People who hang a flat television on a wall want it close to the wall when idle, and drawn out and turned toward a sofa, kitchen or bed when watched. They need a full-motion TV wall mount for screens of 26 to 55 inches. The user moves the screen by its edges, without tools, and it stays where it is left. An installer fixes the mount to masonry or solid timber, hangs the screen, and secures it so that it can't be lifted or knocked off. The mount is used indoors in dry rooms. Yearly volume is 100,000.

| Need | Target or limit |
|---|---|
| Screen | 20 kg, centre of mass 25 mm in front of its back |
| Overload, in any position | 30 kg without lasting bend |
| Screen's fixing holes | 200 x 200 to 400 x 400 mm, M6 or M8 |
| Wall fixings | 8 mm lag screws with 16 mm washers |
| Footprint on the wall | at most 100 mm wide, 240 mm high |
| Wall to back of screen, drawn out | at least 400 mm |
| Wall to back of screen, folded | at most 80 mm |
| Turn of a 32 inch screen, drawn out | at least 80° to either side |
| Downward tilt | at least 10° |
| Sag at full reach with 20 kg | at most 2° |
| Push at the screen's side edge to turn it | at most 40 N |
| Life | 10,000 moves without new parts |
| Mass without wall screws | at most 3.5 kg |

**Design reasoning**

**What 20 kg does at the end of an arm**

The screen weighs 196 N. With its back 450 mm from the wall, its centre of mass is at 475 mm, so the wall plate sees 196 × 0.475 = 93 N m.

A bent arm is a second load case. The weight then hangs to one side of the rear arm and twists it. The joints must take that twist with little play, since play shows as sag.

If the swing axes are upright, weight gives them no turning moment. On a wall 1° out of plumb it gives only about 1.6 N m, so modest friction holds the screen. Tilt is different: there the weight always pulls the screen forward.

**Reaching 400 mm and folding into 80 mm**

One straight arm is the simplest layout. For 400 mm of reach it must be about 334 mm long, and folded it leaves the screen that far to one side. An elbow is needed.

Two arms that fold side by side are the next choice. The wall axis needs 20 mm, the second arm lies 22.5 mm further out, and the head and rails take 46 mm. That makes 89 mm, which is too deep.

So the rear arm is two tubes, one above the other at a pitch of 101 mm, and a single front link folds between them. The rear part of the head is 66 mm high in a 71 mm gap. Folded, the screen's back is about 70 mm from the wall. Drawn out, 20 + 222 + 162 + 46 gives 450 mm.

The pair also carries the weight well. The 89 N m at the wall pivots becomes a pull and a push of up to about 880 N in tubes 101 mm apart.

**The elbow, bent square**

Each rear tube can swing freely at the wall, so it can't resist a sideways force. With the elbow square, each must carry half the link's moment as twist: 196 × 0.233 / 2 = 23 N m.

The tubes are mild steel, 30 x 20 x 1.5 mm, and see about 15 MPa in shear. The harder part is the bolt through the elbow, which carries the same 23 N m in bending. At 9.88 mm diameter that is 240 MPa. Mild steel would yield at the rated load, so the bolt is hardened to class 10.9, with a yield of 900 MPa.

**Joints that drag but don't rattle**

Every upright pivot has oil-filled iron bushes 30 mm long, as long as the tube is high, so clamping can't crush the tube. A nylon cap closes each free tube end, and its top and bottom are the friction faces.

At the wall and the head, an 8 mm pin is knurled into the upper ear of a fork. An M5 screw in its foot draws both ears onto the cap. At the elbow a lock nut does this. All can be tightened again as the nylon wears.

With friction of 0.2 at about 8 mm radius, 2.6 kN on the head's cap gives 2 × 0.2 × 2600 × 0.008 = 8 N m. The elbow is set to about 7 N m and the wall pivots to 10 N m together. These are estimates to be tested.

**Holding the tilt, yet moving it by hand**

The centre of mass is 62 mm ahead of the tilt hinge, which gives 12 N m. Friction at the hinge alone, at about 5 mm radius, would need 4 kN in each of two bolts. Instead a second pair of bolts runs in curved slots 52 mm above the hinge, where 385 N each is enough.

Three nested disc springs under each upper nut give 975 N. With friction taken low, at 0.15 on two faces per bolt, the joint holds at least 30 N m. An eighth of a turn takes 0.1 mm from the springs' 0.19 mm of squeeze. At least 14 N m remains, so the screen can be moved by hand, but that is too near its own 12 N m to be sure that it stays. The slot ends stop it at 12° down and 3° up.

**Hanging and securing the screen**

Bolting the screen straight to the head would mean holding 20 kg while starting screws. Instead two upright rails are screwed to the screen first, then hooked over a cross plate. The hook drops behind a lip that rises 9 mm. The rails slide sideways to suit the hole pattern, and the plate's turned ends keep them on.

An M6 safety screw rises behind the lower lip and bears under the track, so the rail can neither lift nor swing out. Driven without a stop, it would ruin the rail: 5 N m gives about 4 kN, 13 mm off the rail's neutral axis, or 52 N m on a notched section of about 56 mm³. Two nuts locked on the screw therefore seat against its tapped bar 0.15 mm after the tip touches. The force left on the rail is then about 200 N, an estimate to be tested.

**Sheet, tube and nylon at 100,000 a year**

This volume pays for progressive dies. Wall plate and yoke are 3 mm mild steel, the cross plate 2.5 mm and the rails 1.5 mm. The wall plate's forks and the cross plate's cheeks are bent out of their own sheet, so their length is limited by the windows they leave. Fork holes are reamed in line after bending.

Tubes are sawn, then drilled and reamed through both walls in one setting. The link is coped and welded to the elbow post, whose bore is reamed after welding. The caps are moulded in PA6. Pivot pins and elbow bolt are cold headed. Steel sheet and tube parts are powder coated, with threads and reamed holes masked. Pins and bolts are zinc plated, which with the coat is enough for dry rooms.

Bushes, washers, disc springs, nuts, tilt bolts, pivot screws and safety screws are bought.

**Building it up**

1. Weld and coat the steel parts, press in the bushes and push on the caps.
2. Stack upper tube, thrust washer, link, thrust washer and lower tube on the elbow bolt; add washer and nut.
3. Slide the rear tubes into the wall forks, press in the pins from above and fit their screws from below.
4. Join yoke and cross plate with the tilt bolts, then pin this head to the link.
5. Set each joint's drag.
6. Hook on the rails, set the nuts on each safety screw by feeler, and lock them.

**Check against the brief**

- **20 kg screen:** to be tested as a whole. The sums above cover the tilt, the pull and twist in the rear tubes, and the elbow bolt, but not the bending of the wall plate, rear tubes and cross plate. That has to be worked out before release, first for the wall plate on a single top screw.
- **30 kg overload:** to be tested. The elbow bolt reaches 360 MPa of 900; twist in the cross plate is the least certain point and needs a sum of its own.
- **Fixing holes:** met for M6, with rails that slide up to 419 mm apart; not yet sure for M8. The 400 mm height uses only the top hole and the very end of the lowest slot, with 0.25 mm to spare at each end for M8 before coating. The screen's own tolerance can use that up, so the lowest slot must run further down.
- **Wall fixings:** met, with 8.5 mm holes, 19 mm apart at the top to clear 16 mm washers. The outer two at the top are 38 mm apart, too wide for one narrow stud: screws at its edges could tear out and drop the screen. A third hole midway between them therefore takes a single screw in the stud's middle, above the slot at the foot. With the arm swung along the wall, the screen turns the plate about that screw with 196 × 0.384 = 75 N m. The foot slot is upright, so its sides bear on the lower screw and the plate can't swing. The screw's hold in timber has to be tested, as has a plug's in masonry.
- **Footprint:** met, 88 x 214 mm of 100 x 240.
- **Drawn out:** met, 450 mm against 400.
- **Folded:** met, 70 mm of 80. The screen then sits 60 mm to one side of the wall pivots.
- **Turn:** met, 91° each way against 80° for a 32 inch screen. A 55 inch screen meets the wall at about 45°.
- **Downward tilt:** met, 12° against 10°.
- **Sag:** to be tested, and may be missed. Pivot play, hook play and bending add up to an estimated 2°. Tilting the screen back corrects it. With the elbow bent the screen also rolls by about a degree, which nothing corrects. Pins and an elbow bolt with less play, and a stiffer cross plate, must bring both down.
- **Push at the edge:** to be tested. For a 26 inch screen, 8 N m / 0.29 m = 28 N. Pushing a screen straight back works all three joints and takes far more, about 120 N with the arm half folded.
- **Life:** to be tested.
- **Mass:** met, 3.1 kg of 3.5.

Other trade-offs remain. The head has no levelling joint, so the wall plate must be set level. Its upright foot slot leaves almost no room to correct that after drilling: a lower hole 2 mm to one side, 188 mm below the upper ones, rolls the screen by 0.6°. The screen tilts without tools only while its clamp nuts are left eased, with 14 N m against 12; once tight, they need a spanner. The need for a screen that tilts by hand and surely stays is therefore missed. Before release, a spring at the tilt hinge must carry half of the 12 N m, so that the nuts can stay eased for good; its size, its anchorage and its room in the head have to be worked out, and the model doesn't have it. The 420 mm rails are longer than a 26 inch panel is high, so they will show.

design.py (build123d, millimetres) builds the pieces and their assembly, and ends with product, the parts list, where each made piece names the folder of its shop programs. Its other words: bodies: what moves as one, the first standing still; joins: how the copies of a body hold; joints: a tree, each at 0 in the pose drawn; after: joints that move first; holds_by: the pair that keeps a setting, or hand, or load; lifts_off: kept on by its weight, or free to be pulled out; stops: copies that meet at the end of a range; order: each copy with the way it comes from, and how far; show: about six seconds of the product at work; stands: false if it is held, hung or bolted down; mounted: what a wall, door or bench holds; comes_out: pulls right out; carries: the load of its use; yearly: how many are made in a year; spec: the ratings, loads, sizes and flows of such a product.

FILE: design.py
"""Full-motion TV wall mount for screens of 26 to 55 inches and 20 kg.

Every piece is built with x across, y toward the wall and z up.
"""
from math import cos, pi, radians, sin, sqrt, tan

from build123d import *


# Sheet: thickness, inside bend radius, width of a punched relief
THICK, THICK_R, THICK_GAP = 3, 3, 3.1
SHEET, SHEET_R, SHEET_GAP = 2.5, 2, 4
THIN, THIN_R = 1.5, 1.5  # rails
THICK_OUT, SHEET_OUT, THIN_OUT = THICK + THICK_R, SHEET + SHEET_R, THIN + THIN_R
K_FACTOR = 0.38
THICK_BEND = pi / 2 * (THICK_R + K_FACTOR * THICK)  # flat length of a square bend
SHEET_BEND = pi / 2 * (SHEET_R + K_FACTOR * SHEET)
THIN_BEND = pi / 2 * (THIN_R + K_FACTOR * THIN)

# Washers: bore, outside, thickness
NUT_WASHER, THRUST_WASHER = (5.3, 10, 1), (10.5, 20, 2)  # ISO 7089 M5 and M10
FRICTION_WASHER, ELBOW_WASHER = (5.3, 15, 1.2), (8.4, 24, 2)  # DIN 9021 M5 and M8
CLAMP_PLAY = 0.4  # in each fork and beside each cheek: the coat takes 0.16, and the screw draws the rest shut

# Arm
TUBE_W, TUBE_H, TUBE_WALL, TUBE_R = 20, 30, 1.5, 2.5
REAR_SPAN, LINK_SPAN, TUBE_PITCH = 222, 162, 101
PIVOT_HOLE, ELBOW_HOLE, BUSH_D = 8, 10, 14  # the ears' holes and the bushes' seats are reamed in line and kept free of paint
BUSH_L, BUSH_PRESS = TUBE_H, 0.04
CAP_NOSE, CAP_MOUTH, CAP_WALL, CAP_END, CAP_EDGE = 12, 11, 1.1, 1.3, 1
RECESS_W, RECESS_H, RECESS_R = 14, 24, 2.5
RECESS_DEPTH = 3.5  # its floor clears the bush
CAP_GRIP, CAP_HOLE, DRAFT = 0.08, 10.5, 0.6
SAW_PLAY = 0.5  # a tube that is sawn long or short still fits
CAP_W, CAP_H, CAP_FLOOR = TUBE_W + 2 * CAP_WALL, TUBE_H + 2 * CAP_WALL, CAP_NOSE - CAP_END
TUBE_OVER = CAP_FLOOR - SAW_PLAY
POST_D, POST_L = 20, TUBE_PITCH - CAP_H - 2 * THRUST_WASHER[2]
LINK_SHORT = sqrt((POST_D / 2) ** 2 - (TUBE_W / 2 - TUBE_WALL) ** 2)  # where its side walls meet the post
FORK_GAP, ELBOW_H = CAP_H + CLAMP_PLAY, TUBE_PITCH + CAP_H
PIVOT_GRIP = FORK_GAP + 2 * THICK

# Pivot pin of a fork: knurled into the upper ear; a flat screw in its foot draws both ears onto the cap and sets the drag
PIN_HEAD_D, HEAD_H, HEAD_EDGE = 16, 1.5, 0.7
PIN_D, KNURL_D, LEAD_IN = PIVOT_HOLE - 0.08, PIVOT_HOLE + 0.08, 0.4
PIN_L = PIVOT_GRIP - 1  # ends inside the lower ear, so that the screw never seats on it
PIN_TAP, PIN_DRILL = 14, 17
SCREW_HEAD_D, SCREW_HEAD_H = 15, 1.8
SCREW_D, SCREW_L, SCREW_KEY, M5_PITCH = 5, 12, 3, 0.8

# Elbow bolt, class 10.9: with the elbow square, 20 kg bend it by 25 N m at each end of the post, and it yields at 85
BOLT_HEAD_D = 18
BOLT_D = ELBOW_HOLE - 0.12  # runs in the post's bushes as hardened
BOLT_L, TAIL_D, M8_PITCH, SOCKET, SOCKET_DEPTH = 146, 8, 1.25, 5, 4
SHANK_L = ELBOW_H - 2.5  # ends inside the lowest bush, so that the nut never seats on it

# Pivot ears: the axes' distances from the back of the wall plate and from the face of the yoke
WALL_PIVOT, YOKE_PIVOT, EAR_TAPER = 20, 22, 10
EAR_TIP = PIVOT_HOLE / 2 + 2 * THICK  # two thicknesses of metal stand ahead of the pin

# Wall plate
WALL_W, WALL_H, WALL_R = 88, 214, 12
LAG_HOLE = 8.5  # for 8 mm lag screws with 16 mm washers
LAG_X, LAG_Z, FOOT_Z, FOOT_L, MID_X, MID_L = 19, 97, -91, 19, 19.5, 19
RIB_X, RIB_W, RIB_L, RIB_H = 33.5, 4, 154, 4
EAR_W, EAR_R = 36, 16
EAR_ROOTS = [(TUBE_PITCH + FORK_GAP) / 2 + THICK_OUT, (TUBE_PITCH - FORK_GAP) / 2 + THICK_R]  # where the bends begin

# Yoke
YOKE_W, YOKE_TOP, YOKE_HOLE, YOKE_LOBE, TAB_W, TAB_R = 50, 33, 8, 19.5, 25, 9
YOKE_WAIST, WAIST_TOP, WAIST_LOW = 11.5, 17.5, -16  # lets the link swing square, and stops it there
YOKE_BOLT_Y, BOLT_Z = 12.5, 26
NECK_HOLE = 5.7  # for the square neck of an M5 cup head bolt
TILT_BOLT_L, NECK, NECK_L = 20, 5.4, 2.5  # the neck ends inside the yoke's cheek
DISC_BORE, DISC_D, DISC_T, DISC_H = 5.2, 10, 0.5, 0.56  # DIN 2093 A 10 as fitted, at 325 N; it is 0.75 high when free
DISC_COUNT = 3  # nested under each clamp nut
TAB_ROOT, YOKE_FOOT = FORK_GAP / 2 - THICK_R, -PIVOT_GRIP / 2
TILT_UP, TILT_DOWN = 3, 12

# Cross plate
PLATE_L, PLATE_H, PLATE_D, TRACK_H = 438, 107, 17.5, 89
END_GAP, END_ROOT, END_WING, END_DIP, END_DIP_L = 2.5, 80, 9.5, 3, 30
SLOT_XS, SLOT_Z, SLOT_L, SLOT_W = (125, 190), 27, 38, 9
PORT_X, PORT_L, PORT_H, PORT_R = 151, 90, 31, 7
WINDOW_H, CHEEK_LOW = 74, 19
CHEEK_WAIST, LOBE_Z = 8, 19
CHEEK_L = 29.5
PLATE_BOLT_Y, TILT_HOLE = 12.7, 5.5
PLATE_FACE = PLATE_D - SHEET  # from the lips to the web
CHEEK_X = YOKE_W / 2 + FRICTION_WASHER[2] + CLAMP_PLAY
CHEEK_ROOT, END_X = CHEEK_X + SHEET_OUT, PLATE_L / 2 + END_GAP

# Rails: VESA 200 to 400, M6 or M8 screws
RAIL_L, RAIL_W, RAIL_D, RAIL_SPINE, RAIL_TAPER = 420, 24, 19.5, 9, 53
VESA_HOLE, HOLE_COUNT, HOLE_PITCH, HOLE_TOP = 8.5, 15, 14.6, 409
VESA_SLOT_L, VESA_SLOT_COUNT, VESA_SLOT_PITCH, VESA_SLOT_Z = 37.5, 4, 45, 23.5
RAIL_SEAT, TONGUE_H, LOCK_Z = 266, 44, 194
HOOK_W, HOOK_LEAD = SHEET + 1, 2
BAR_L, BAR_W, BAR_H, LOCK_D, M6_PITCH, LOCK_SCREW_L = 20.6, 10, 6, 6, 1, 80  # a 150 mm driver reaches the screw from the rail's foot
VESA_HOLE_ZS = [HOLE_TOP - i * HOLE_PITCH for i in range(HOLE_COUNT)]
VESA_SLOT_ZS = [VESA_SLOT_Z + i * VESA_SLOT_PITCH for i in range(VESA_SLOT_COUNT)]
LOCK_Y = RAIL_SPINE + SHEET_OUT + 2  # the screw's tip bears on the flat of the lower track
STOP_NUT_AF, STOP_NUT_H = 10, 5.2  # ISO 4032 M6; two, locked together, are a safety screw's shoulder
STOP_GAP = 0.15  # from that shoulder to the bar as the tip touches; set by feeler at assembly, which takes out the pieces' scatter

SWIVEL, TILT, RAIL_X, ARM_Z = 11, 1, 157, 265.9


def outline(corners):
    """A polygon from (x, y) and rounded (x, y, radius) corners."""
    with BuildSketch() as shape:
        Polygon(*[c[:2] for c in corners], align=None)
        for x, y, radius in (c for c in corners if len(c) == 3):
            fillet(shape.vertices().sort_by_distance((x, y, 0))[0], radius)
    return shape.sketch


def folded(points, thickness, radius):
    """The section of a sheet that is bent along these points of its middle."""
    with BuildSketch() as section:
        with BuildLine():
            FilletPolyline(*points, radius=radius + thickness / 2)
        trace(line_width=thickness)
    return section.sketch


def both_sides(half):
    """Corners on the +x side, followed by their mirror images."""
    return half + [(-x, *rest) for x, *rest in reversed(half)]


def ear(width, radius, pivot, start):
    """One side of a tapered ear, from the end of its bend (at start) to its tip."""
    length = pivot + EAR_TIP - THICK_OUT
    return [(width / 2, start), (width / 2 - length * tan(radians(EAR_TAPER)), start + length, radius)]


# The window that a wall ear leaves, from where its bend begins; a relief lies beside the bend
EAR_RELIEF = [(EAR_W / 2, -THICK_GAP / 2, 1.5), (EAR_W / 2 + THICK_GAP, -THICK_GAP / 2, 1.5), (EAR_W / 2 + THICK_GAP, THICK_BEND, 1.5)]
EAR_WINDOW = both_sides([(EAR_W / 2, 0), *EAR_RELIEF, *ear(EAR_W, EAR_R, WALL_PIVOT, THICK_BEND)])
# The yoke's cheek (y, z) from the top down, and the relief (x, z) beside a tab; the lower tab has them too
HORN_X = TAB_W / 2 + THICK_GAP
TAB_RELIEF = [(TAB_W / 2, TAB_ROOT), (TAB_W / 2, TAB_ROOT - THICK_GAP / 2, 1.5), (HORN_X, TAB_ROOT - THICK_GAP / 2, 1.5)]
YOKE_CHEEK = [(YOKE_LOBE, YOKE_TOP, 6), (YOKE_LOBE, WAIST_TOP, 4), (YOKE_WAIST, WAIST_TOP, 2), (YOKE_WAIST, WAIST_LOW, 2), (YOKE_LOBE, WAIST_LOW, 4),
              (YOKE_LOBE, -YOKE_TOP, 2), (THICK_OUT, -YOKE_TOP, 2), (THICK_OUT, YOKE_FOOT)]
# The cross plate's cheek and turned end (y, z), from the top down
CHEEK_Z, WINDOW_X, WINDOW_R = WINDOW_H / 2 - SHEET_GAP, CHEEK_ROOT + 1.5, 1.4
PLATE_CHEEK = [(CHEEK_L, CHEEK_Z, 8), (CHEEK_L, LOBE_Z - 3, 7.5), (CHEEK_WAIST, LOBE_Z, 2), (CHEEK_WAIST, -LOBE_Z, 2), (CHEEK_LOW, -LOBE_Z, 5), (CHEEK_LOW, -CHEEK_Z, 5)]
END_TOP = [(END_WING - PLATE_FACE, END_ROOT / 2, 1), (END_WING - PLATE_FACE - 2, PLATE_H / 2, 2), (-PLATE_FACE, PLATE_H / 2, 1), (-PLATE_FACE, END_DIP_L / 2, 10)]
PLATE_END = [*END_TOP, (END_DIP - PLATE_FACE, 0, 10), *[(y, -z, r) for y, z, r in reversed(END_TOP)]]
# A rail's flange (y, z) from the top down: the hook, the tongue between the tracks, the lower notch
HOOK_Y, HOOK_Z, HOOK_TOP = RAIL_SPINE + HOOK_W, RAIL_SEAT + TRACK_H / 2, RAIL_SEAT + PLATE_H / 2 + 2
FLANGE = [(RAIL_SPINE, RAIL_L, 1.5), (RAIL_D, RAIL_L - RAIL_TAPER, 20), (RAIL_D, HOOK_Z, 1), (HOOK_Y + HOOK_LEAD, HOOK_Z, 1),
          (HOOK_Y, HOOK_Z + HOOK_LEAD, 1), (HOOK_Y, HOOK_TOP, 1.4), (RAIL_SPINE, HOOK_TOP, 1.4),
          *[(y, RAIL_SEAT + way * TONGUE_H / 2, 2) for y, way in ((RAIL_SPINE, 1), (RAIL_D, 1), (RAIL_D, -1), (RAIL_SPINE, -1))],
          (RAIL_SPINE, LOCK_Z, 2), (RAIL_D, LOCK_Z, 0.8), (RAIL_D, RAIL_TAPER, 20), (RAIL_SPINE, 0, 1.5)]


def make_wall_plate():
    with BuildPart() as plate:
        with BuildSketch(Plane.XZ):
            RectangleRounded(WALL_W, WALL_H, WALL_R)
        extrude(amount=THICK)
        # Two stiffening ribs, embossed from behind
        for level, mode in ((THICK, Mode.ADD), (0, Mode.SUBTRACT)):
            with BuildSketch(Plane.XZ.offset(level)):
                with GridLocations(2 * RIB_X, 0, 2, 1):
                    SlotOverall(RIB_L + 2 * RIB_H, RIB_W + 2 * RIB_H, rotation=90)
            extrude(amount=RIB_H, taper=45, mode=mode)
        fillet(plate.faces().filter_by(Plane.XZ).group_by(Axis.Y)[0].edges(), RIB_W / 3)
        with BuildSketch(Plane.XZ):
            with Locations((-LAG_X, LAG_Z), (0, LAG_Z), (LAG_X, LAG_Z)):  # the middle one is for a narrow stud
                Circle(LAG_HOLE / 2)
            with Locations((0, FOOT_Z)):
                SlotOverall(FOOT_L, LAG_HOLE, rotation=90)
            with GridLocations(2 * MID_X, 0, 2, 1):
                SlotOverall(MID_L, LAG_HOLE, rotation=90)
            with Locations(*[Rot(Z=turn) * Pos(0, -root) for turn in (0, 180) for root in EAR_ROOTS]):
                add(outline(EAR_WINDOW))
        extrude(amount=THICK, mode=Mode.SUBTRACT)
        with Locations(*[Rot(Y=turn) * Pos(0, 0, -root) for turn in (0, 180) for root in EAR_ROOTS]):
            add(make_ear(EAR_W, EAR_R, WALL_PIVOT), rotation=(0, 0, 180))
    return plate.part


def make_ear(width, radius, pivot):
    """A pivot ear, bent toward +y from a sheet that lies on y = 0 and ends at z = 0."""
    with BuildPart() as tab:
        with BuildSketch(Plane.YZ):
            with Locations((THICK_OUT, 0)):
                Circle(THICK_OUT)
                Circle(THICK_R, mode=Mode.SUBTRACT)
            Rectangle(THICK_OUT, THICK_OUT, align=Align.MIN, mode=Mode.INTERSECT)
        extrude(amount=width / 2, both=True)
        with BuildSketch(Plane.XY.offset(THICK_R)):
            add(outline(both_sides(ear(width, radius, pivot, THICK_OUT))))
            with Locations((0, pivot)):
                Circle(PIVOT_HOLE / 2, mode=Mode.SUBTRACT)
        extrude(amount=THICK)
    return tab.part


def make_yoke():
    side = (YOKE_W - THICK) / 2
    with BuildPart() as yoke:
        with BuildSketch():
            add(folded([(-side, YOKE_LOBE), (-side, THICK / 2), (side, THICK / 2), (side, YOKE_LOBE)], THICK, THICK_R))
        extrude(amount=YOKE_TOP, both=True)
        with BuildSketch(Plane.YZ):
            add(outline([(0, YOKE_TOP), *YOKE_CHEEK, (0, YOKE_FOOT)]))
            with Locations((YOKE_BOLT_Y, BOLT_Z), (YOKE_BOLT_Y, -BOLT_Z)):
                RectangleRounded(NECK_HOLE, NECK_HOLE, 0.5, mode=Mode.SUBTRACT)
        extrude(amount=YOKE_W, both=True, mode=Mode.INTERSECT)
        with BuildSketch(Plane.XZ):
            add(outline(both_sides([*TAB_RELIEF, (HORN_X, YOKE_TOP)])))
            mirror(about=Plane.XZ)
            Circle(YOKE_HOLE / 2)
        extrude(amount=-THICK, mode=Mode.SUBTRACT)
        with Locations(*[Rot(Y=turn) * Pos(0, 0, TAB_ROOT) for turn in (0, 180)]):
            add(make_ear(TAB_W, TAB_R, YOKE_PIVOT))
    return yoke.part


def make_cross_plate():
    mid, track, lip = SHEET / 2, (TRACK_H - SHEET) / 2, SHEET / 2 - PLATE_FACE
    with BuildPart() as plate:
        # Hat section: the web, two tracks and their lips
        with BuildSketch(Plane.YZ):
            add(folded([(lip, PLATE_H / 2), (lip, track), (mid, track), (mid, -track), (lip, -track), (lip, -PLATE_H / 2)], SHEET, SHEET_R))
        extrude(amount=PLATE_L / 2)
        with BuildSketch(Plane.XZ):
            with Locations(*[(x, z) for x in SLOT_XS for z in (-SLOT_Z, SLOT_Z)]):
                SlotOverall(SLOT_L, SLOT_W)
            with Locations((PORT_X, 0)):
                RectangleRounded(PORT_L, PORT_H, PORT_R)
            RectangleRounded(2 * WINDOW_X, WINDOW_H, WINDOW_R)
        extrude(amount=-SHEET, mode=Mode.SUBTRACT)
        # Tilt cheek, bent back from the window
        with BuildPart():
            with BuildSketch():
                add(folded([(WINDOW_X, mid), (CHEEK_X + mid, mid), (CHEEK_X + mid, CHEEK_L)], SHEET, SHEET_R))
            extrude(amount=CHEEK_Z, both=True)
            with BuildSketch(Plane.YZ):
                add(outline([(0, CHEEK_Z), *PLATE_CHEEK, (0, -CHEEK_Z)]))
                with Locations((PLATE_BOLT_Y, -BOLT_Z)):
                    Circle(TILT_HOLE / 2, mode=Mode.SUBTRACT)
                SlotArc(Edge.make_circle(2 * BOLT_Z, Plane((PLATE_BOLT_Y, -BOLT_Z, 0)), 90 - TILT_DOWN, 90 + TILT_UP), TILT_HOLE, mode=Mode.SUBTRACT)
            extrude(amount=PLATE_L, mode=Mode.INTERSECT)
        # Turned end, which keeps the rail on
        with BuildPart():
            with BuildSketch():
                add(folded([(PLATE_L / 2, mid), (END_X + mid, mid), (END_X + mid, -PLATE_FACE)], SHEET, SHEET_R))
            extrude(amount=PLATE_H / 2, both=True)
            with BuildSketch(Plane.YZ):
                add(outline([(SHEET, END_ROOT / 2), *PLATE_END, (SHEET, -END_ROOT / 2)]))
            extrude(amount=PLATE_L, mode=Mode.INTERSECT)
        mirror(about=Plane.YZ)
    return plate.part


def make_rail():
    mid, side = THIN / 2, (RAIL_W - THIN) / 2
    with BuildPart() as rail:
        with BuildSketch():
            add(folded([(-side, RAIL_D), (-side, mid), (side, mid), (side, RAIL_D)], THIN, THIN_R))
        extrude(amount=RAIL_L)
        with BuildSketch(Plane.YZ):
            add(outline([(0, RAIL_L), *FLANGE, (0, 0)]))
        extrude(amount=RAIL_W, both=True, mode=Mode.INTERSECT)
        with BuildSketch(Plane.XZ):
            with Locations(*[(0, z) for z in VESA_HOLE_ZS]):
                Circle(VESA_HOLE / 2)
            with Locations(*[(0, z) for z in VESA_SLOT_ZS]):
                SlotOverall(VESA_SLOT_L, VESA_HOLE, rotation=90)
        extrude(amount=-THIN, mode=Mode.SUBTRACT)
    return rail.part


def make_lock_bar():
    """The safety screw's nut, welded between a rail's flanges."""
    with BuildPart() as bar:
        Box(BAR_L, BAR_W, BAR_H, align=(Align.CENTER, Align.CENTER, Align.MAX))
        Hole(LOCK_D / 2)
    return bar.part


def make_tube(start, end, holes):
    with BuildPart() as tube:
        with BuildSketch(Plane.XZ.offset(-end)):
            RectangleRounded(TUBE_W, TUBE_H, TUBE_R)
            offset(amount=-TUBE_WALL, mode=Mode.SUBTRACT)
        extrude(amount=end - start)
        for y, diameter in holes:
            with Locations((0, y)):
                Cylinder(diameter / 2, TUBE_H, mode=Mode.SUBTRACT)
    return tube.part


def make_rear_tube():
    return make_tube(-TUBE_OVER, REAR_SPAN + TUBE_OVER, [(0, BUSH_D), (REAR_SPAN, BUSH_D)])


def make_link():
    """The front link, coped at its rear end to fit the post."""
    return make_tube(-TUBE_OVER, LINK_SPAN - LINK_SHORT, [(0, BUSH_D), (LINK_SPAN, POST_D)])


def make_post():
    with BuildPart() as post:
        Cylinder(POST_D / 2, POST_L)
        Hole(BUSH_D / 2)
    return post.part


def make_bush(bore):
    """Oil-filled bearing of every pivot; it also keeps the clamp from crushing a tube."""
    with BuildPart() as bush:
        Cylinder((BUSH_D + BUSH_PRESS) / 2, BUSH_L)
        Hole(bore / 2)
        chamfer(bush.faces().filter_by(Plane.XY).edges(), 0.3)
    return bush.part


def cap_body():
    """The outside of a cap, drafted both ways from its middle height."""
    side, lean = CAP_W / 2, CAP_H / 2 * tan(radians(DRAFT))
    with BuildPart() as body:
        with BuildSketch(Plane.XZ.offset(-CAP_MOUTH)):
            add(outline(both_sides([(side, CAP_H / 2, TUBE_R + CAP_WALL), (side + lean, 0), (side, -CAP_H / 2, TUBE_R + CAP_WALL)])))
        extrude(amount=CAP_MOUTH + CAP_NOSE)
        chamfer(body.faces().sort_by(Axis.Y)[0].edges(), CAP_EDGE)
    return body.part


def cap_pocket():
    """The room for the tube's end, round the wall of the recess."""
    floor = Plane.XZ.offset(CAP_FLOOR)
    with BuildPart() as pocket:
        with BuildSketch(floor):
            RectangleRounded(TUBE_W - CAP_GRIP, TUBE_H - CAP_GRIP, TUBE_R)
        extrude(amount=CAP_FLOOR + CAP_MOUTH, dir=(0, 1, 0), taper=-DRAFT)
        with BuildSketch(floor):
            RectangleRounded(RECESS_W + 2 * CAP_WALL, RECESS_H + 2 * CAP_WALL, RECESS_R + CAP_WALL)
        extrude(amount=RECESS_DEPTH + CAP_WALL - CAP_END, dir=(0, 1, 0), taper=DRAFT, mode=Mode.SUBTRACT)
    return pocket.part


def cap_recess():
    with BuildPart() as recess:
        with BuildSketch(Plane.XZ.offset(CAP_NOSE)):
            RectangleRounded(RECESS_W, RECESS_H, RECESS_R)
        extrude(amount=RECESS_DEPTH, dir=(0, 1, 0), taper=DRAFT)
        fillet(recess.faces().sort_by(Axis.Y)[-1].edges(), CAP_EDGE)
    return recess.part


def make_cap():
    """Closes a tube's end; its top and bottom are the friction faces of the pivot."""
    with BuildPart() as cap:
        add(cap_body())
        add([cap_pocket(), cap_recess()], mode=Mode.SUBTRACT)
        Hole(CAP_HOLE / 2)
    return cap.part


def turned(corners):
    """A round piece from half of its section (r, z)."""
    with BuildPart() as piece:
        with BuildSketch(Plane.XZ):
            add(outline(corners))
        revolve(axis=Axis.Z)
    return piece.part


def hex_socket(across_flats, mouth, depth):
    with BuildPart() as socket:
        with BuildSketch(Plane.XY.offset(mouth)):
            RegularPolygon(across_flats / 2, 6, major_radius=False)
        extrude(amount=-depth)
    return socket.part


PIN_OUTSIDE = [(0, HEAD_H), (PIN_HEAD_D / 2, HEAD_H, HEAD_EDGE), (PIN_HEAD_D / 2, 0), (KNURL_D / 2, 0), (KNURL_D / 2, LEAD_IN - THICK),
               (PIN_D / 2, -THICK), (PIN_D / 2, LEAD_IN - PIN_L), (PIN_D / 2 - LEAD_IN, -PIN_L), (0, -PIN_L)]


def make_pivot_pin():
    thread, core = SCREW_D / 2, (SCREW_D - M5_PITCH) / 2
    tapped_hole = [(0, 0), (thread, 0), (thread, PIN_TAP), (core, PIN_TAP), (core, PIN_DRILL), (0, PIN_DRILL + core / tan(radians(59)))]
    with BuildPart() as pin:
        add(turned(PIN_OUTSIDE))
        with Locations((0, 0, -PIN_L)):
            add(turned(tapped_hole), mode=Mode.SUBTRACT)
    return pin.part

def make_pivot_screw():
    """Flat-head connector screw M5."""
    head, shank = SCREW_HEAD_D / 2, SCREW_D / 2
    with BuildPart() as screw:
        add(turned([(0, SCREW_HEAD_H), (head, SCREW_HEAD_H, HEAD_EDGE), (head, 0), (shank, 0), (shank, 0.6 - SCREW_L), (shank - 0.6, -SCREW_L), (0, -SCREW_L)]))
        add(hex_socket(SCREW_KEY, SCREW_HEAD_H, 2.5), mode=Mode.SUBTRACT)
    return screw.part


BOLT_HEAD = [(0, HEAD_H), (BOLT_HEAD_D / 2, HEAD_H, HEAD_EDGE), (BOLT_HEAD_D / 2, 0), (BOLT_D / 2, 0, 0.5)]

def bolt_shank(tail):
    """From the elbow bolt's shoulder to its tip, for a tail of this diameter."""
    return [(BOLT_D / 2, -SHANK_L), (tail / 2, -SHANK_L - (BOLT_D - tail) / 2), (tail / 2, LEAD_IN - BOLT_L), (tail / 2 - LEAD_IN, -BOLT_L), (0, -BOLT_L)]


def make_elbow_bolt():
    """A key in its socket holds it while the lock nut sets the elbow's drag."""
    with BuildPart() as bolt:
        add(turned(BOLT_HEAD + bolt_shank(TAIL_D)))
        add(hex_socket(SOCKET, HEAD_H, SOCKET_DEPTH), mode=Mode.SUBTRACT)
    return bolt.part


def make_washer(bore, outside, thickness):
    with BuildPart() as washer:
        with BuildSketch():
            Circle(outside / 2)
            Circle(bore / 2, mode=Mode.SUBTRACT)
        extrude(amount=thickness)
    return washer.part


def make_disc_spring():
    """As fitted, standing on its outer rim."""
    bore, rim = DISC_BORE / 2, DISC_D / 2
    return turned([(rim, 0), (rim, DISC_T), (bore, DISC_H), (bore, DISC_H - DISC_T)])


def make_tilt_bolt():
    """M5: cup head, short square neck."""
    with BuildPart() as bolt:
        with BuildSketch(Plane.XZ):
            with BuildLine():
                Polyline((0, 3), (0, -TILT_BOLT_L), (2, -TILT_BOLT_L), (2.5, 0.5 - TILT_BOLT_L), (2.5, 0), (6.25, 0), (6.25, 0.6))
                TangentArc((0, 3), (6.25, 0.6), tangent=(1, 0))
            make_face()
        revolve(axis=Axis.Z)
        with BuildSketch():
            RectangleRounded(NECK, NECK, 0.5)
        extrude(amount=-NECK_L)
    return bolt.part


def make_lock_nut(thread, across_flats, height, collar):
    """ISO 7040."""
    with BuildPart() as nut:
        with BuildSketch():
            RegularPolygon(across_flats / 2, 6, major_radius=False)
        extrude(amount=height)
        with Locations((0, 0, height)):
            Cone(0.47 * across_flats, 0.4 * across_flats, collar, align=(Align.CENTER, Align.CENTER, Align.MIN))
        Hole(thread / 2)
    return nut.part


def make_safety_screw():
    """Socket cap screw M6, threaded to its head."""
    shank = LOCK_D / 2
    with BuildPart() as screw:
        add(turned([(0, 6), (5, 6, 0.6), (5, 0), (shank, 0), (shank, 0.6 - LOCK_SCREW_L), (shank - 0.6, -LOCK_SCREW_L), (0, -LOCK_SCREW_L)]))
        add(hex_socket(5, 6, 3.3), mode=Mode.SUBTRACT)
    return screw.part


def make_stop_nut():
    """ISO 4032."""
    with BuildPart() as nut:
        with BuildSketch():
            RegularPolygon(STOP_NUT_AF / 2, 6, major_radius=False)
        extrude(amount=STOP_NUT_H)
        Hole(LOCK_D / 2)
    return nut.part


# Places, from the wall (x = 0) outward; the weight seats each fork on its cap
SEATED = Pos(0, 0, -CLAMP_PLAY / 2)
WALL = Pos(0, 0, ARM_Z) * Rot(Z=-90)
PIVOT = WALL * Pos(0, -WALL_PIVOT) * SEATED
ELBOW = PIVOT * Pos(0, -REAR_SPAN)
TIP = ELBOW * Pos(0, -LINK_SPAN)
YOKE = TIP * Rot(Z=SWIVEL) * Pos(0, -YOKE_PIVOT) * SEATED
HINGE = YOKE * Pos(0, YOKE_BOLT_Y, -BOLT_Z)
PLATE = HINGE * Rot(X=-TILT) * Pos(0, -PLATE_BOLT_Y, BOLT_Z)
LEVELS = [Pos(0, 0, TUBE_PITCH / 2), Pos(0, 0, -TUBE_PITCH / 2)]
FORKS = [*[WALL * Pos(0, -WALL_PIVOT) * level for level in LEVELS], YOKE * Pos(0, YOKE_PIVOT)]
POST_ENDS = [ELBOW * Rot(X=turn) * Pos(0, 0, POST_L / 2) for turn in (0, 180)]  # z points outward
BUSHES = [*[ELBOW * level for level in LEVELS], *[end * Pos(0, 0, -BUSH_L / 2) for end in POST_ENDS]]
FORK_BUSHES = [*[PIVOT * level for level in LEVELS], TIP]
ELBOW_FOOT = ELBOW * Rot(X=180) * Pos(0, 0, ELBOW_H / 2)
BOLTS = [YOKE * Pos(0, YOKE_BOLT_Y, z) * Rot(Y=turn) for z in (BOLT_Z, -BOLT_Z) for turn in (-90, 90)]  # two clamps, then the hinge; z points outward
WASHER_TOPS = [bolt * Pos(0, 0, CHEEK_X + SHEET + NUT_WASHER[2]) for bolt in BOLTS]
NUTS = [*[top * Pos(0, 0, (DISC_COUNT - 1) * DISC_T + DISC_H) for top in WASHER_TOPS[:2]], *WASHER_TOPS[2:]]
RAILS = [PLATE * Pos(x, -PLATE_FACE - RAIL_SPINE, -RAIL_SEAT) for x in (-RAIL_X, RAIL_X)]
LOCKS = [rail * Pos(0, LOCK_Y, RAIL_SEAT - TRACK_H / 2 - LOCK_SCREW_L) for rail in RAILS]
STOP_NUTS = [rail * Pos(0, LOCK_Y, LOCK_Z - BAR_H - STOP_GAP - i * STOP_NUT_H) for rail in RAILS for i in (2, 1)]

if __name__ == "__main__":
    cap, bush, fork_bush, rail, rear_tube = make_cap(), make_bush(ELBOW_HOLE), make_bush(PIVOT_HOLE), make_rail(), make_rear_tube()
    pivot_pin, pivot_screw, disc_spring, stop_nut = make_pivot_pin(), make_pivot_screw(), make_disc_spring(), make_stop_nut()
    thrust_washer, friction_washer, nut_washer = make_washer(*THRUST_WASHER), make_washer(*FRICTION_WASHER), make_washer(*NUT_WASHER)
    tilt_bolt, lock_nut, lock_bar, safety_screw = make_tilt_bolt(), make_lock_nut(5, 8, 4.7, 1.5), make_lock_bar(), make_safety_screw()
    assembly = Compound(children=[
        WALL * make_wall_plate(),  # Wall plate-1
        *[ELBOW * level * rear_tube for level in LEVELS],  # Rear tube
        *[PIVOT * level * Rot(Z=180) * cap for level in LEVELS],  # Cap
        ELBOW * LEVELS[0] * cap,  # Cap-3
        ELBOW * LEVELS[1] * cap,  # Cap-4
        TIP * cap,  # Cap-5
        TIP * make_link(),  # Link-1
        ELBOW * make_post(),  # Post-1
        *[place * bush for place in BUSHES],  # Bush
        *[place * fork_bush for place in FORK_BUSHES],  # Fork bush
        *[fork * Pos(0, 0, PIVOT_GRIP / 2) * pivot_pin for fork in FORKS],  # Pivot pin
        *[fork * Rot(X=180) * Pos(0, 0, PIVOT_GRIP / 2) * pivot_screw for fork in FORKS],  # Pivot screw
        *[end * thrust_washer for end in POST_ENDS],  # Thrust washer
        ELBOW * Pos(0, 0, ELBOW_H / 2) * make_elbow_bolt(),  # Elbow bolt-1
        ELBOW_FOOT * make_washer(*ELBOW_WASHER),  # Elbow washer-1
        ELBOW_FOOT * Pos(0, 0, ELBOW_WASHER[2]) * make_lock_nut(TAIL_D, 13, 6.8, 2.4),  # Elbow nut-1
        YOKE * make_yoke(),  # Yoke-1
        PLATE * make_cross_plate(),  # Cross plate-1
        *[bolt * Pos(0, 0, YOKE_W / 2 - THICK) * Rot(X=180) * tilt_bolt for bolt in BOLTS],  # Tilt bolt
        *[bolt * Pos(0, 0, YOKE_W / 2) * friction_washer for bolt in BOLTS],  # Friction washer
        *[bolt * Pos(0, 0, CHEEK_X + SHEET) * nut_washer for bolt in BOLTS],  # Nut washer
        *[top * Pos(0, 0, i * DISC_T) * disc_spring for top in WASHER_TOPS[:2] for i in range(DISC_COUNT)],  # Disc spring
        *[place * lock_nut for place in NUTS],  # Lock nut
        *[place * rail for place in RAILS],  # Rail
        *[place * Pos(0, LOCK_Y, LOCK_Z) * lock_bar for place in RAILS],  # Lock bar
        *[lock * Rot(X=180) * safety_screw for lock in LOCKS],  # Safety screw
        *[place * stop_nut for place in STOP_NUTS],  # Stop nut
    ])


def spot(place):
    return list(place.position)


def way(place, *step):
    """A step in a place's own axes, seen in the product's."""
    return list((place * Pos(*step)).position - place.position)


def copies(name, *numbers):
    return [f"{name}-{n}" for n in numbers]


def put(names, direction, travel):
    return {"put": names, "from": direction, "travel": travel}


UP, DOWN, OUT, IN = [0, 0, 1], [0, 0, -1], [-1, 0, 0], [1, 0, 0]
POWDER, TURN = "black paint", 360
LOCK_TURNS, CLAMP_TURNS = 34, 13  # until a safety screw, or a clamp nut, leaves its thread
EASED, TIGHT = {"clamp 1": TURN / 8, "clamp 2": TURN / 8}, {"clamp 1": 0, "clamp 2": 0}
SWING = 92
FOLD = 179  # of the elbow: the head lies between the rear tubes, 2 clear of each
RAIL_OUT, RAIL_IN = END_X - RAIL_W / 2 - RAIL_X, 2 * RAIL_X - RAIL_W
DISCS = copies("Disc spring", *range(1, 2 * DISC_COUNT + 1))
STACKS = [DISCS[:DISC_COUNT], DISCS[DISC_COUNT:], [], []]  # on each tilt bolt

product = {
    "name": "Full-motion TV wall mount, 26 to 55 inch, 20 kg",
    "yearly": 100000,
    "pieces": {
        "Wall plate": {"folder": "wall_plate", "material": "mild steel S235", "finish": POWDER},
        "Rear tube": {"folder": "rear_tube", "material": "mild steel S235", "finish": POWDER},
        "Link": {"folder": "link", "material": "mild steel S235", "finish": POWDER},
        "Post": {"folder": "post", "material": "mild steel S235", "finish": POWDER},
        "Yoke": {"folder": "yoke", "material": "mild steel S235", "finish": POWDER},
        "Cross plate": {"folder": "cross_plate", "material": "mild steel S235", "finish": POWDER},
        "Rail": {"folder": "rail", "material": "mild steel S235", "finish": POWDER},
        "Lock bar": {"folder": "lock_bar", "material": "mild steel S235", "finish": POWDER,
                     "threads": [{"male": False, "d": LOCK_D, "pitch": M6_PITCH, "from": [0, 0, 0], "to": [0, 0, -BAR_H]}]},
        "Cap": {"folder": "cap", "material": "PA6", "finish": "black plastic"},
        "Pivot pin": {"folder": "pivot_pin", "material": "cold-heading steel C10C", "finish": "zinc steel",
                      "threads": [{"male": False, "d": SCREW_D, "pitch": M5_PITCH, "from": [0, 0, -PIN_L], "to": [0, 0, PIN_TAP - PIN_L]}]},
        "Elbow bolt": {"folder": "elbow_bolt", "material": "bolt steel 23MnB4", "finish": "zinc steel",
                       "threads": [{"male": True, "d": TAIL_D, "pitch": M8_PITCH, "from": [0, 0, -BOLT_L], "to": [0, 0, -ELBOW_H]}]},
        "Bush": {"bought": "oil-filled sintered iron bush 10 x 14 x 30", "material": "sintered steel", "finish": "steel", "grams": 14},
        "Fork bush": {"bought": "oil-filled sintered iron bush 8 x 14 x 30", "material": "sintered steel", "finish": "steel", "grams": 19},
        "Pivot screw": {"bought": "flat-head connector screw M5x12, class 8.8, with locking patch", "material": "steel", "finish": "zinc steel", "grams": 3.9,
                        "threads": [{"male": True, "d": SCREW_D, "pitch": M5_PITCH, "from": [0, 0, 0], "to": [0, 0, -SCREW_L]}]},
        "Thrust washer": {"bought": "ISO7089 M10", "finish": "blackened steel"},
        "Elbow washer": {"bought": "large washer DIN 9021 8.4 x 24 x 2", "material": "steel", "finish": "blackened steel", "grams": 6.2},
        "Elbow nut": {"bought": "ISO7040 M8"},
        "Tilt bolt": {"bought": f"cup head bolt M5x{TILT_BOLT_L} with short square neck, class 8.8", "material": "steel", "finish": "zinc steel", "grams": 4.8,
                      "threads": [{"male": True, "d": 5, "pitch": M5_PITCH, "from": [0, 0, -4.5], "to": [0, 0, -TILT_BOLT_L]}]},
        "Friction washer": {"bought": "large nylon washer DIN 9021 5.3 x 15 x 1.2", "material": "PA6", "finish": "black plastic", "grams": 0.2},
        "Disc spring": {"bought": "disc spring DIN 2093 A 10 x 5.2 x 0.5", "material": "spring steel", "finish": "blackened steel", "grams": 0.2},
        "Nut washer": {"bought": "ISO7089 M5"},
        "Lock nut": {"bought": "ISO7040 M5"},
        "Safety screw": {"bought": f"fully threaded socket cap screw M6x{LOCK_SCREW_L}, class 8.8", "material": "steel", "finish": "zinc steel", "grams": 17,
                         "threads": [{"male": True, "d": LOCK_D, "pitch": M6_PITCH, "from": [0, 0, 0], "to": [0, 0, -LOCK_SCREW_L]}]},
        "Stop nut": {"bought": "ISO4032 M6"},
    },
    "bodies": {
        "wall": ["Wall plate-1", *copies("Pivot pin", 1, 2), *copies("Pivot screw", 1, 2)],
        "rear arm": [*copies("Rear tube", 1, 2), *copies("Cap", 1, 2, 3, 4), *copies("Fork bush", 1, 2), *copies("Bush", 1, 2),
                     "Elbow bolt-1", "Elbow washer-1", "Elbow nut-1"],
        "front arm": ["Link-1", "Post-1", "Cap-5", "Fork bush-3", *copies("Bush", 3, 4), *copies("Thrust washer", 1, 2)],
        "yoke": ["Yoke-1", "Pivot pin-3", "Pivot screw-3", *DISCS, *copies("Lock nut", 3, 4),
                 *[name for piece in ("Tilt bolt", "Friction washer", "Nut washer") for name in copies(piece, 1, 2, 3, 4)]],
        "head": ["Cross plate-1"],
        **{f"nut {n}": [f"Lock nut-{n}"] for n in (1, 2)},
        **{f"rail {n}": [f"Rail-{n}", f"Lock bar-{n}"] for n in (1, 2)},
        **{f"screw {n}": [f"Safety screw-{n}", *copies("Stop nut", 2 * n - 1, 2 * n)] for n in (1, 2)},
    },
    "joins": [
        ["Link-1", "Post-1", "weld"],  # MIG, round the cope
        *[[f"Lock bar-{n}", f"Rail-{n}", "weld"] for n in (1, 2)],  # MIG, at both ends
        # A light push fit over the coat; it is the pin through a cap that keeps it on
        *[[f"Cap-{n}", tube, "press"] for n, tube in enumerate([*copies("Rear tube", 1, 2, 1, 2), "Link-1"], 1)],
        *[[f"Bush-{n}", seat, "press"] for n, seat in enumerate([*copies("Rear tube", 1, 2), "Post-1", "Post-1"], 1)],
        *[[f"Fork bush-{n}", seat, "press"] for n, seat in enumerate([*copies("Rear tube", 1, 2), "Link-1"], 1)],
        *[[f"Pivot pin-{n}", fork, "press"] for n, fork in enumerate(["Wall plate-1", "Wall plate-1", "Yoke-1"], 1)],  # knurled
    ],
    "joints": [
        # The wall pivots' screws are tightened to 2.7 N m: about 1.6 kN on each cap, and 10 N m of drag in all
        {"name": "swing", "type": "hinge", "on": "wall", "moves": "rear arm", "at": spot(PIVOT), "axis": UP, "range": [-SWING, SWING],
         "holds_by": ["Wall plate-1", "Cap-1"]},
        # The elbow's nut is tightened to 3.5 N m beyond its own drag: about 2.2 kN, and 7 N m of drag
        # Nothing locks the elbow: it folds by FOLD to either side, with the arm and head turned to suit; one side is listed
        {"name": "elbow", "type": "hinge", "on": "rear arm", "moves": "front arm", "at": spot(ELBOW), "axis": UP, "range": [-FOLD, 8],
         "after": {"swing": FOLD / 2, "swivel": FOLD / 2 - SWIVEL}, "holds_by": ["Thrust washer-2", "Cap-4"]},
        # The swivel's screw is tightened to 4 N m: about 2.6 kN on the cap, and 8 N m of drag
        {"name": "swivel", "type": "hinge", "on": "front arm", "moves": "yoke", "at": spot(TIP), "axis": UP, "range": [-91 - SWIVEL, 91 - SWIVEL],
         "holds_by": ["Yoke-1", "Cap-5"]},
        # The hinge nuts draw the cheeks in; the sprung clamp nuts hold about 35 N m, and half of that when eased for tilting by hand
        {"name": "tilt", "type": "hinge", "on": "yoke", "moves": "head", "at": spot(HINGE), "axis": way(YOKE, 1, 0, 0),
         "range": [TILT - TILT_UP, TILT + TILT_DOWN], "after": EASED, "holds_by": ["Nut washer-1", "Cross plate-1"]},
        *[{"name": f"clamp {n}", "type": "screw", "on": "yoke", "moves": f"nut {n}", "at": spot(BOLTS[n - 1]), "axis": way(BOLTS[n - 1], 0, 0, 1),
           "pitch": M5_PITCH, "range": [0, CLAMP_TURNS * TURN], "comes_out": True} for n in (1, 2)],
        # A rail slides after one turn of its screw, but lifts off only once the screw is 19 down
        *[{"name": f"slide {n}", "type": "slide", "on": "head", "moves": f"rail {n}", "at": spot(RAILS[n - 1]), "axis": way(PLATE, inward, 0, 0),
           "range": [-RAIL_OUT, RAIL_IN], "after": {f"lock {n}": -TURN}, "lifts_off": True,
           "holds_by": [f"Safety screw-{n}", "Cross plate-1"]} for n, inward in ((1, 1), (2, -1))],
        # Past 0 a safety screw springs rail and tracks by STOP_GAP, about 200 N; then its nuts seat on the bar and take all further torque
        *[{"name": f"lock {n}", "type": "screw", "on": f"rail {n}", "moves": f"screw {n}", "at": spot(LOCKS[n - 1]), "axis": way(PLATE, 0, 0, 1),
           "pitch": M6_PITCH, "range": [-LOCK_TURNS * TURN, 0], "comes_out": True} for n in (1, 2)],
    ],
    "stops": [
        *[{"joint": "swivel", "at": at - SWIVEL, "between": ["Link-1", "Yoke-1"]} for at in (-91, 91)],
        *[{"joint": "tilt", "at": at, "between": [f"Tilt bolt-{n}", "Cross plate-1"]} for at in (TILT - TILT_UP, TILT + TILT_DOWN) for n in (1, 2)],
        *[{"joint": f"slide {n}", "at": -RAIL_OUT, "between": [f"Rail-{n}", "Cross plate-1"]} for n in (1, 2)],
        *[{"joint": f"slide {n}", "at": RAIL_IN, "between": copies("Rail", 1, 2)} for n in (1, 2)],
    ],
    "order": [
        {"put": ["Wall plate-1"]},
        *[{"group": f"tube {n}", "steps": [{"put": [f"Rear tube-{n}"]}, put([f"Fork bush-{n}", f"Bush-{n}"], UP, 35),
                                           put([f"Cap-{n}"], IN, 30), put([f"Cap-{n + 2}"], OUT, 30)]} for n in (1, 2)],
        {"group": "link", "steps": [{"put": ["Post-1"]}, put(["Link-1"], OUT, 20), put(["Fork bush-3", "Bush-3"], UP, 35), put(["Bush-4"], DOWN, 35), put(["Cap-5"], OUT, 30)]},
        # The elbow is stacked on its bolt
        {"group": "arm", "steps": [{"put": ["Elbow bolt-1"]}, *[put([name], DOWN, BOLT_L + 5) for name in (
            "@tube 1", "Thrust washer-1", "@link", "Thrust washer-2", "@tube 2", "Elbow washer-1", "Elbow nut-1")]]},
        put(["@arm"], OUT, 40), put(copies("Pivot pin", 1, 2), UP, 45), put(copies("Pivot screw", 1, 2), DOWN, 15),
        {"group": "tilt head", "steps": [{"put": ["Yoke-1"]}, put(["Cross plate-1"], way(YOKE, 0, -1, 0), 40),
                                         *[step for n, (bolt, stack) in enumerate(zip(BOLTS, STACKS), 1) for step in (
            put([f"Friction washer-{n}"], way(YOKE, 0, 1, 0), 30), put([f"Tilt bolt-{n}"], way(bolt, 0, 0, -1), TILT_BOLT_L + 0.5),
            *[put([name], way(bolt, 0, 0, 1), 15) for name in (f"Nut washer-{n}", *stack, f"Lock nut-{n}")])]]},
        put(["@tilt head"], way(YOKE, 0, -1, 0), 45), put(["Pivot pin-3"], UP, 70), put(["Pivot screw-3"], DOWN, 15),
        *[step for n in (1, 2) for step in (
            {"group": f"hanger {n}", "steps": [{"put": [f"Rail-{n}"]}, put([f"Lock bar-{n}"], way(PLATE, 0, 1, 0), 15)]},
            {"put": [f"@hanger {n}"], "path": [way(PLATE, 0, 0, 10.2), way(PLATE, 0, -30, 0)]})],
        # The stop nuts are locked against each other with 6 N m
        *[step for n in (1, 2) for step in (
            {"group": f"safety {n}", "steps": [{"put": [f"Safety screw-{n}"]}, *[put([nut], way(PLATE, 0, 0, 1), 50) for nut in copies("Stop nut", 2 * n - 1, 2 * n)]]},
            put([f"@safety {n}"], way(PLATE, 0, 0, -1), 40))],
    ],
    "show": [
        {"move": EASED, "seconds": 0.3},
        {"move": {"tilt": TILT + TILT_DOWN}, "seconds": 0.8},
        {"move": {"tilt": 0}, "seconds": 0.6},
        {"move": TIGHT, "seconds": 0.3},
        {"move": {"swivel": -50}, "seconds": 0.8},
        {"move": {"swing": FOLD / 2, "elbow": -FOLD, "swivel": FOLD / 2 - SWIVEL}, "seconds": 2},
        {"move": {"swing": 0, "elbow": 0, "swivel": 0}, "seconds": 1.7},
    ],
    "carries": [{"on": copies("Rail", 1, 2), "newtons": 196}],
    "spec": {
        "grams": 3100,
        "mates": [["Rail-1", "VESA 400"]],  # each rail has one column of the pattern
        "loads": [*[{"on": f"Rail-{n}", "newtons": 98, "way": DOWN, "at": spot(rail * Pos(0, -25, RAIL_SEAT))} for n, rail in enumerate(RAILS, 1)],
                  {"joint": "tilt", "newton_metres": 12}],
    },
    "stands": False,
    "mounted": ["Wall plate-1"],
}
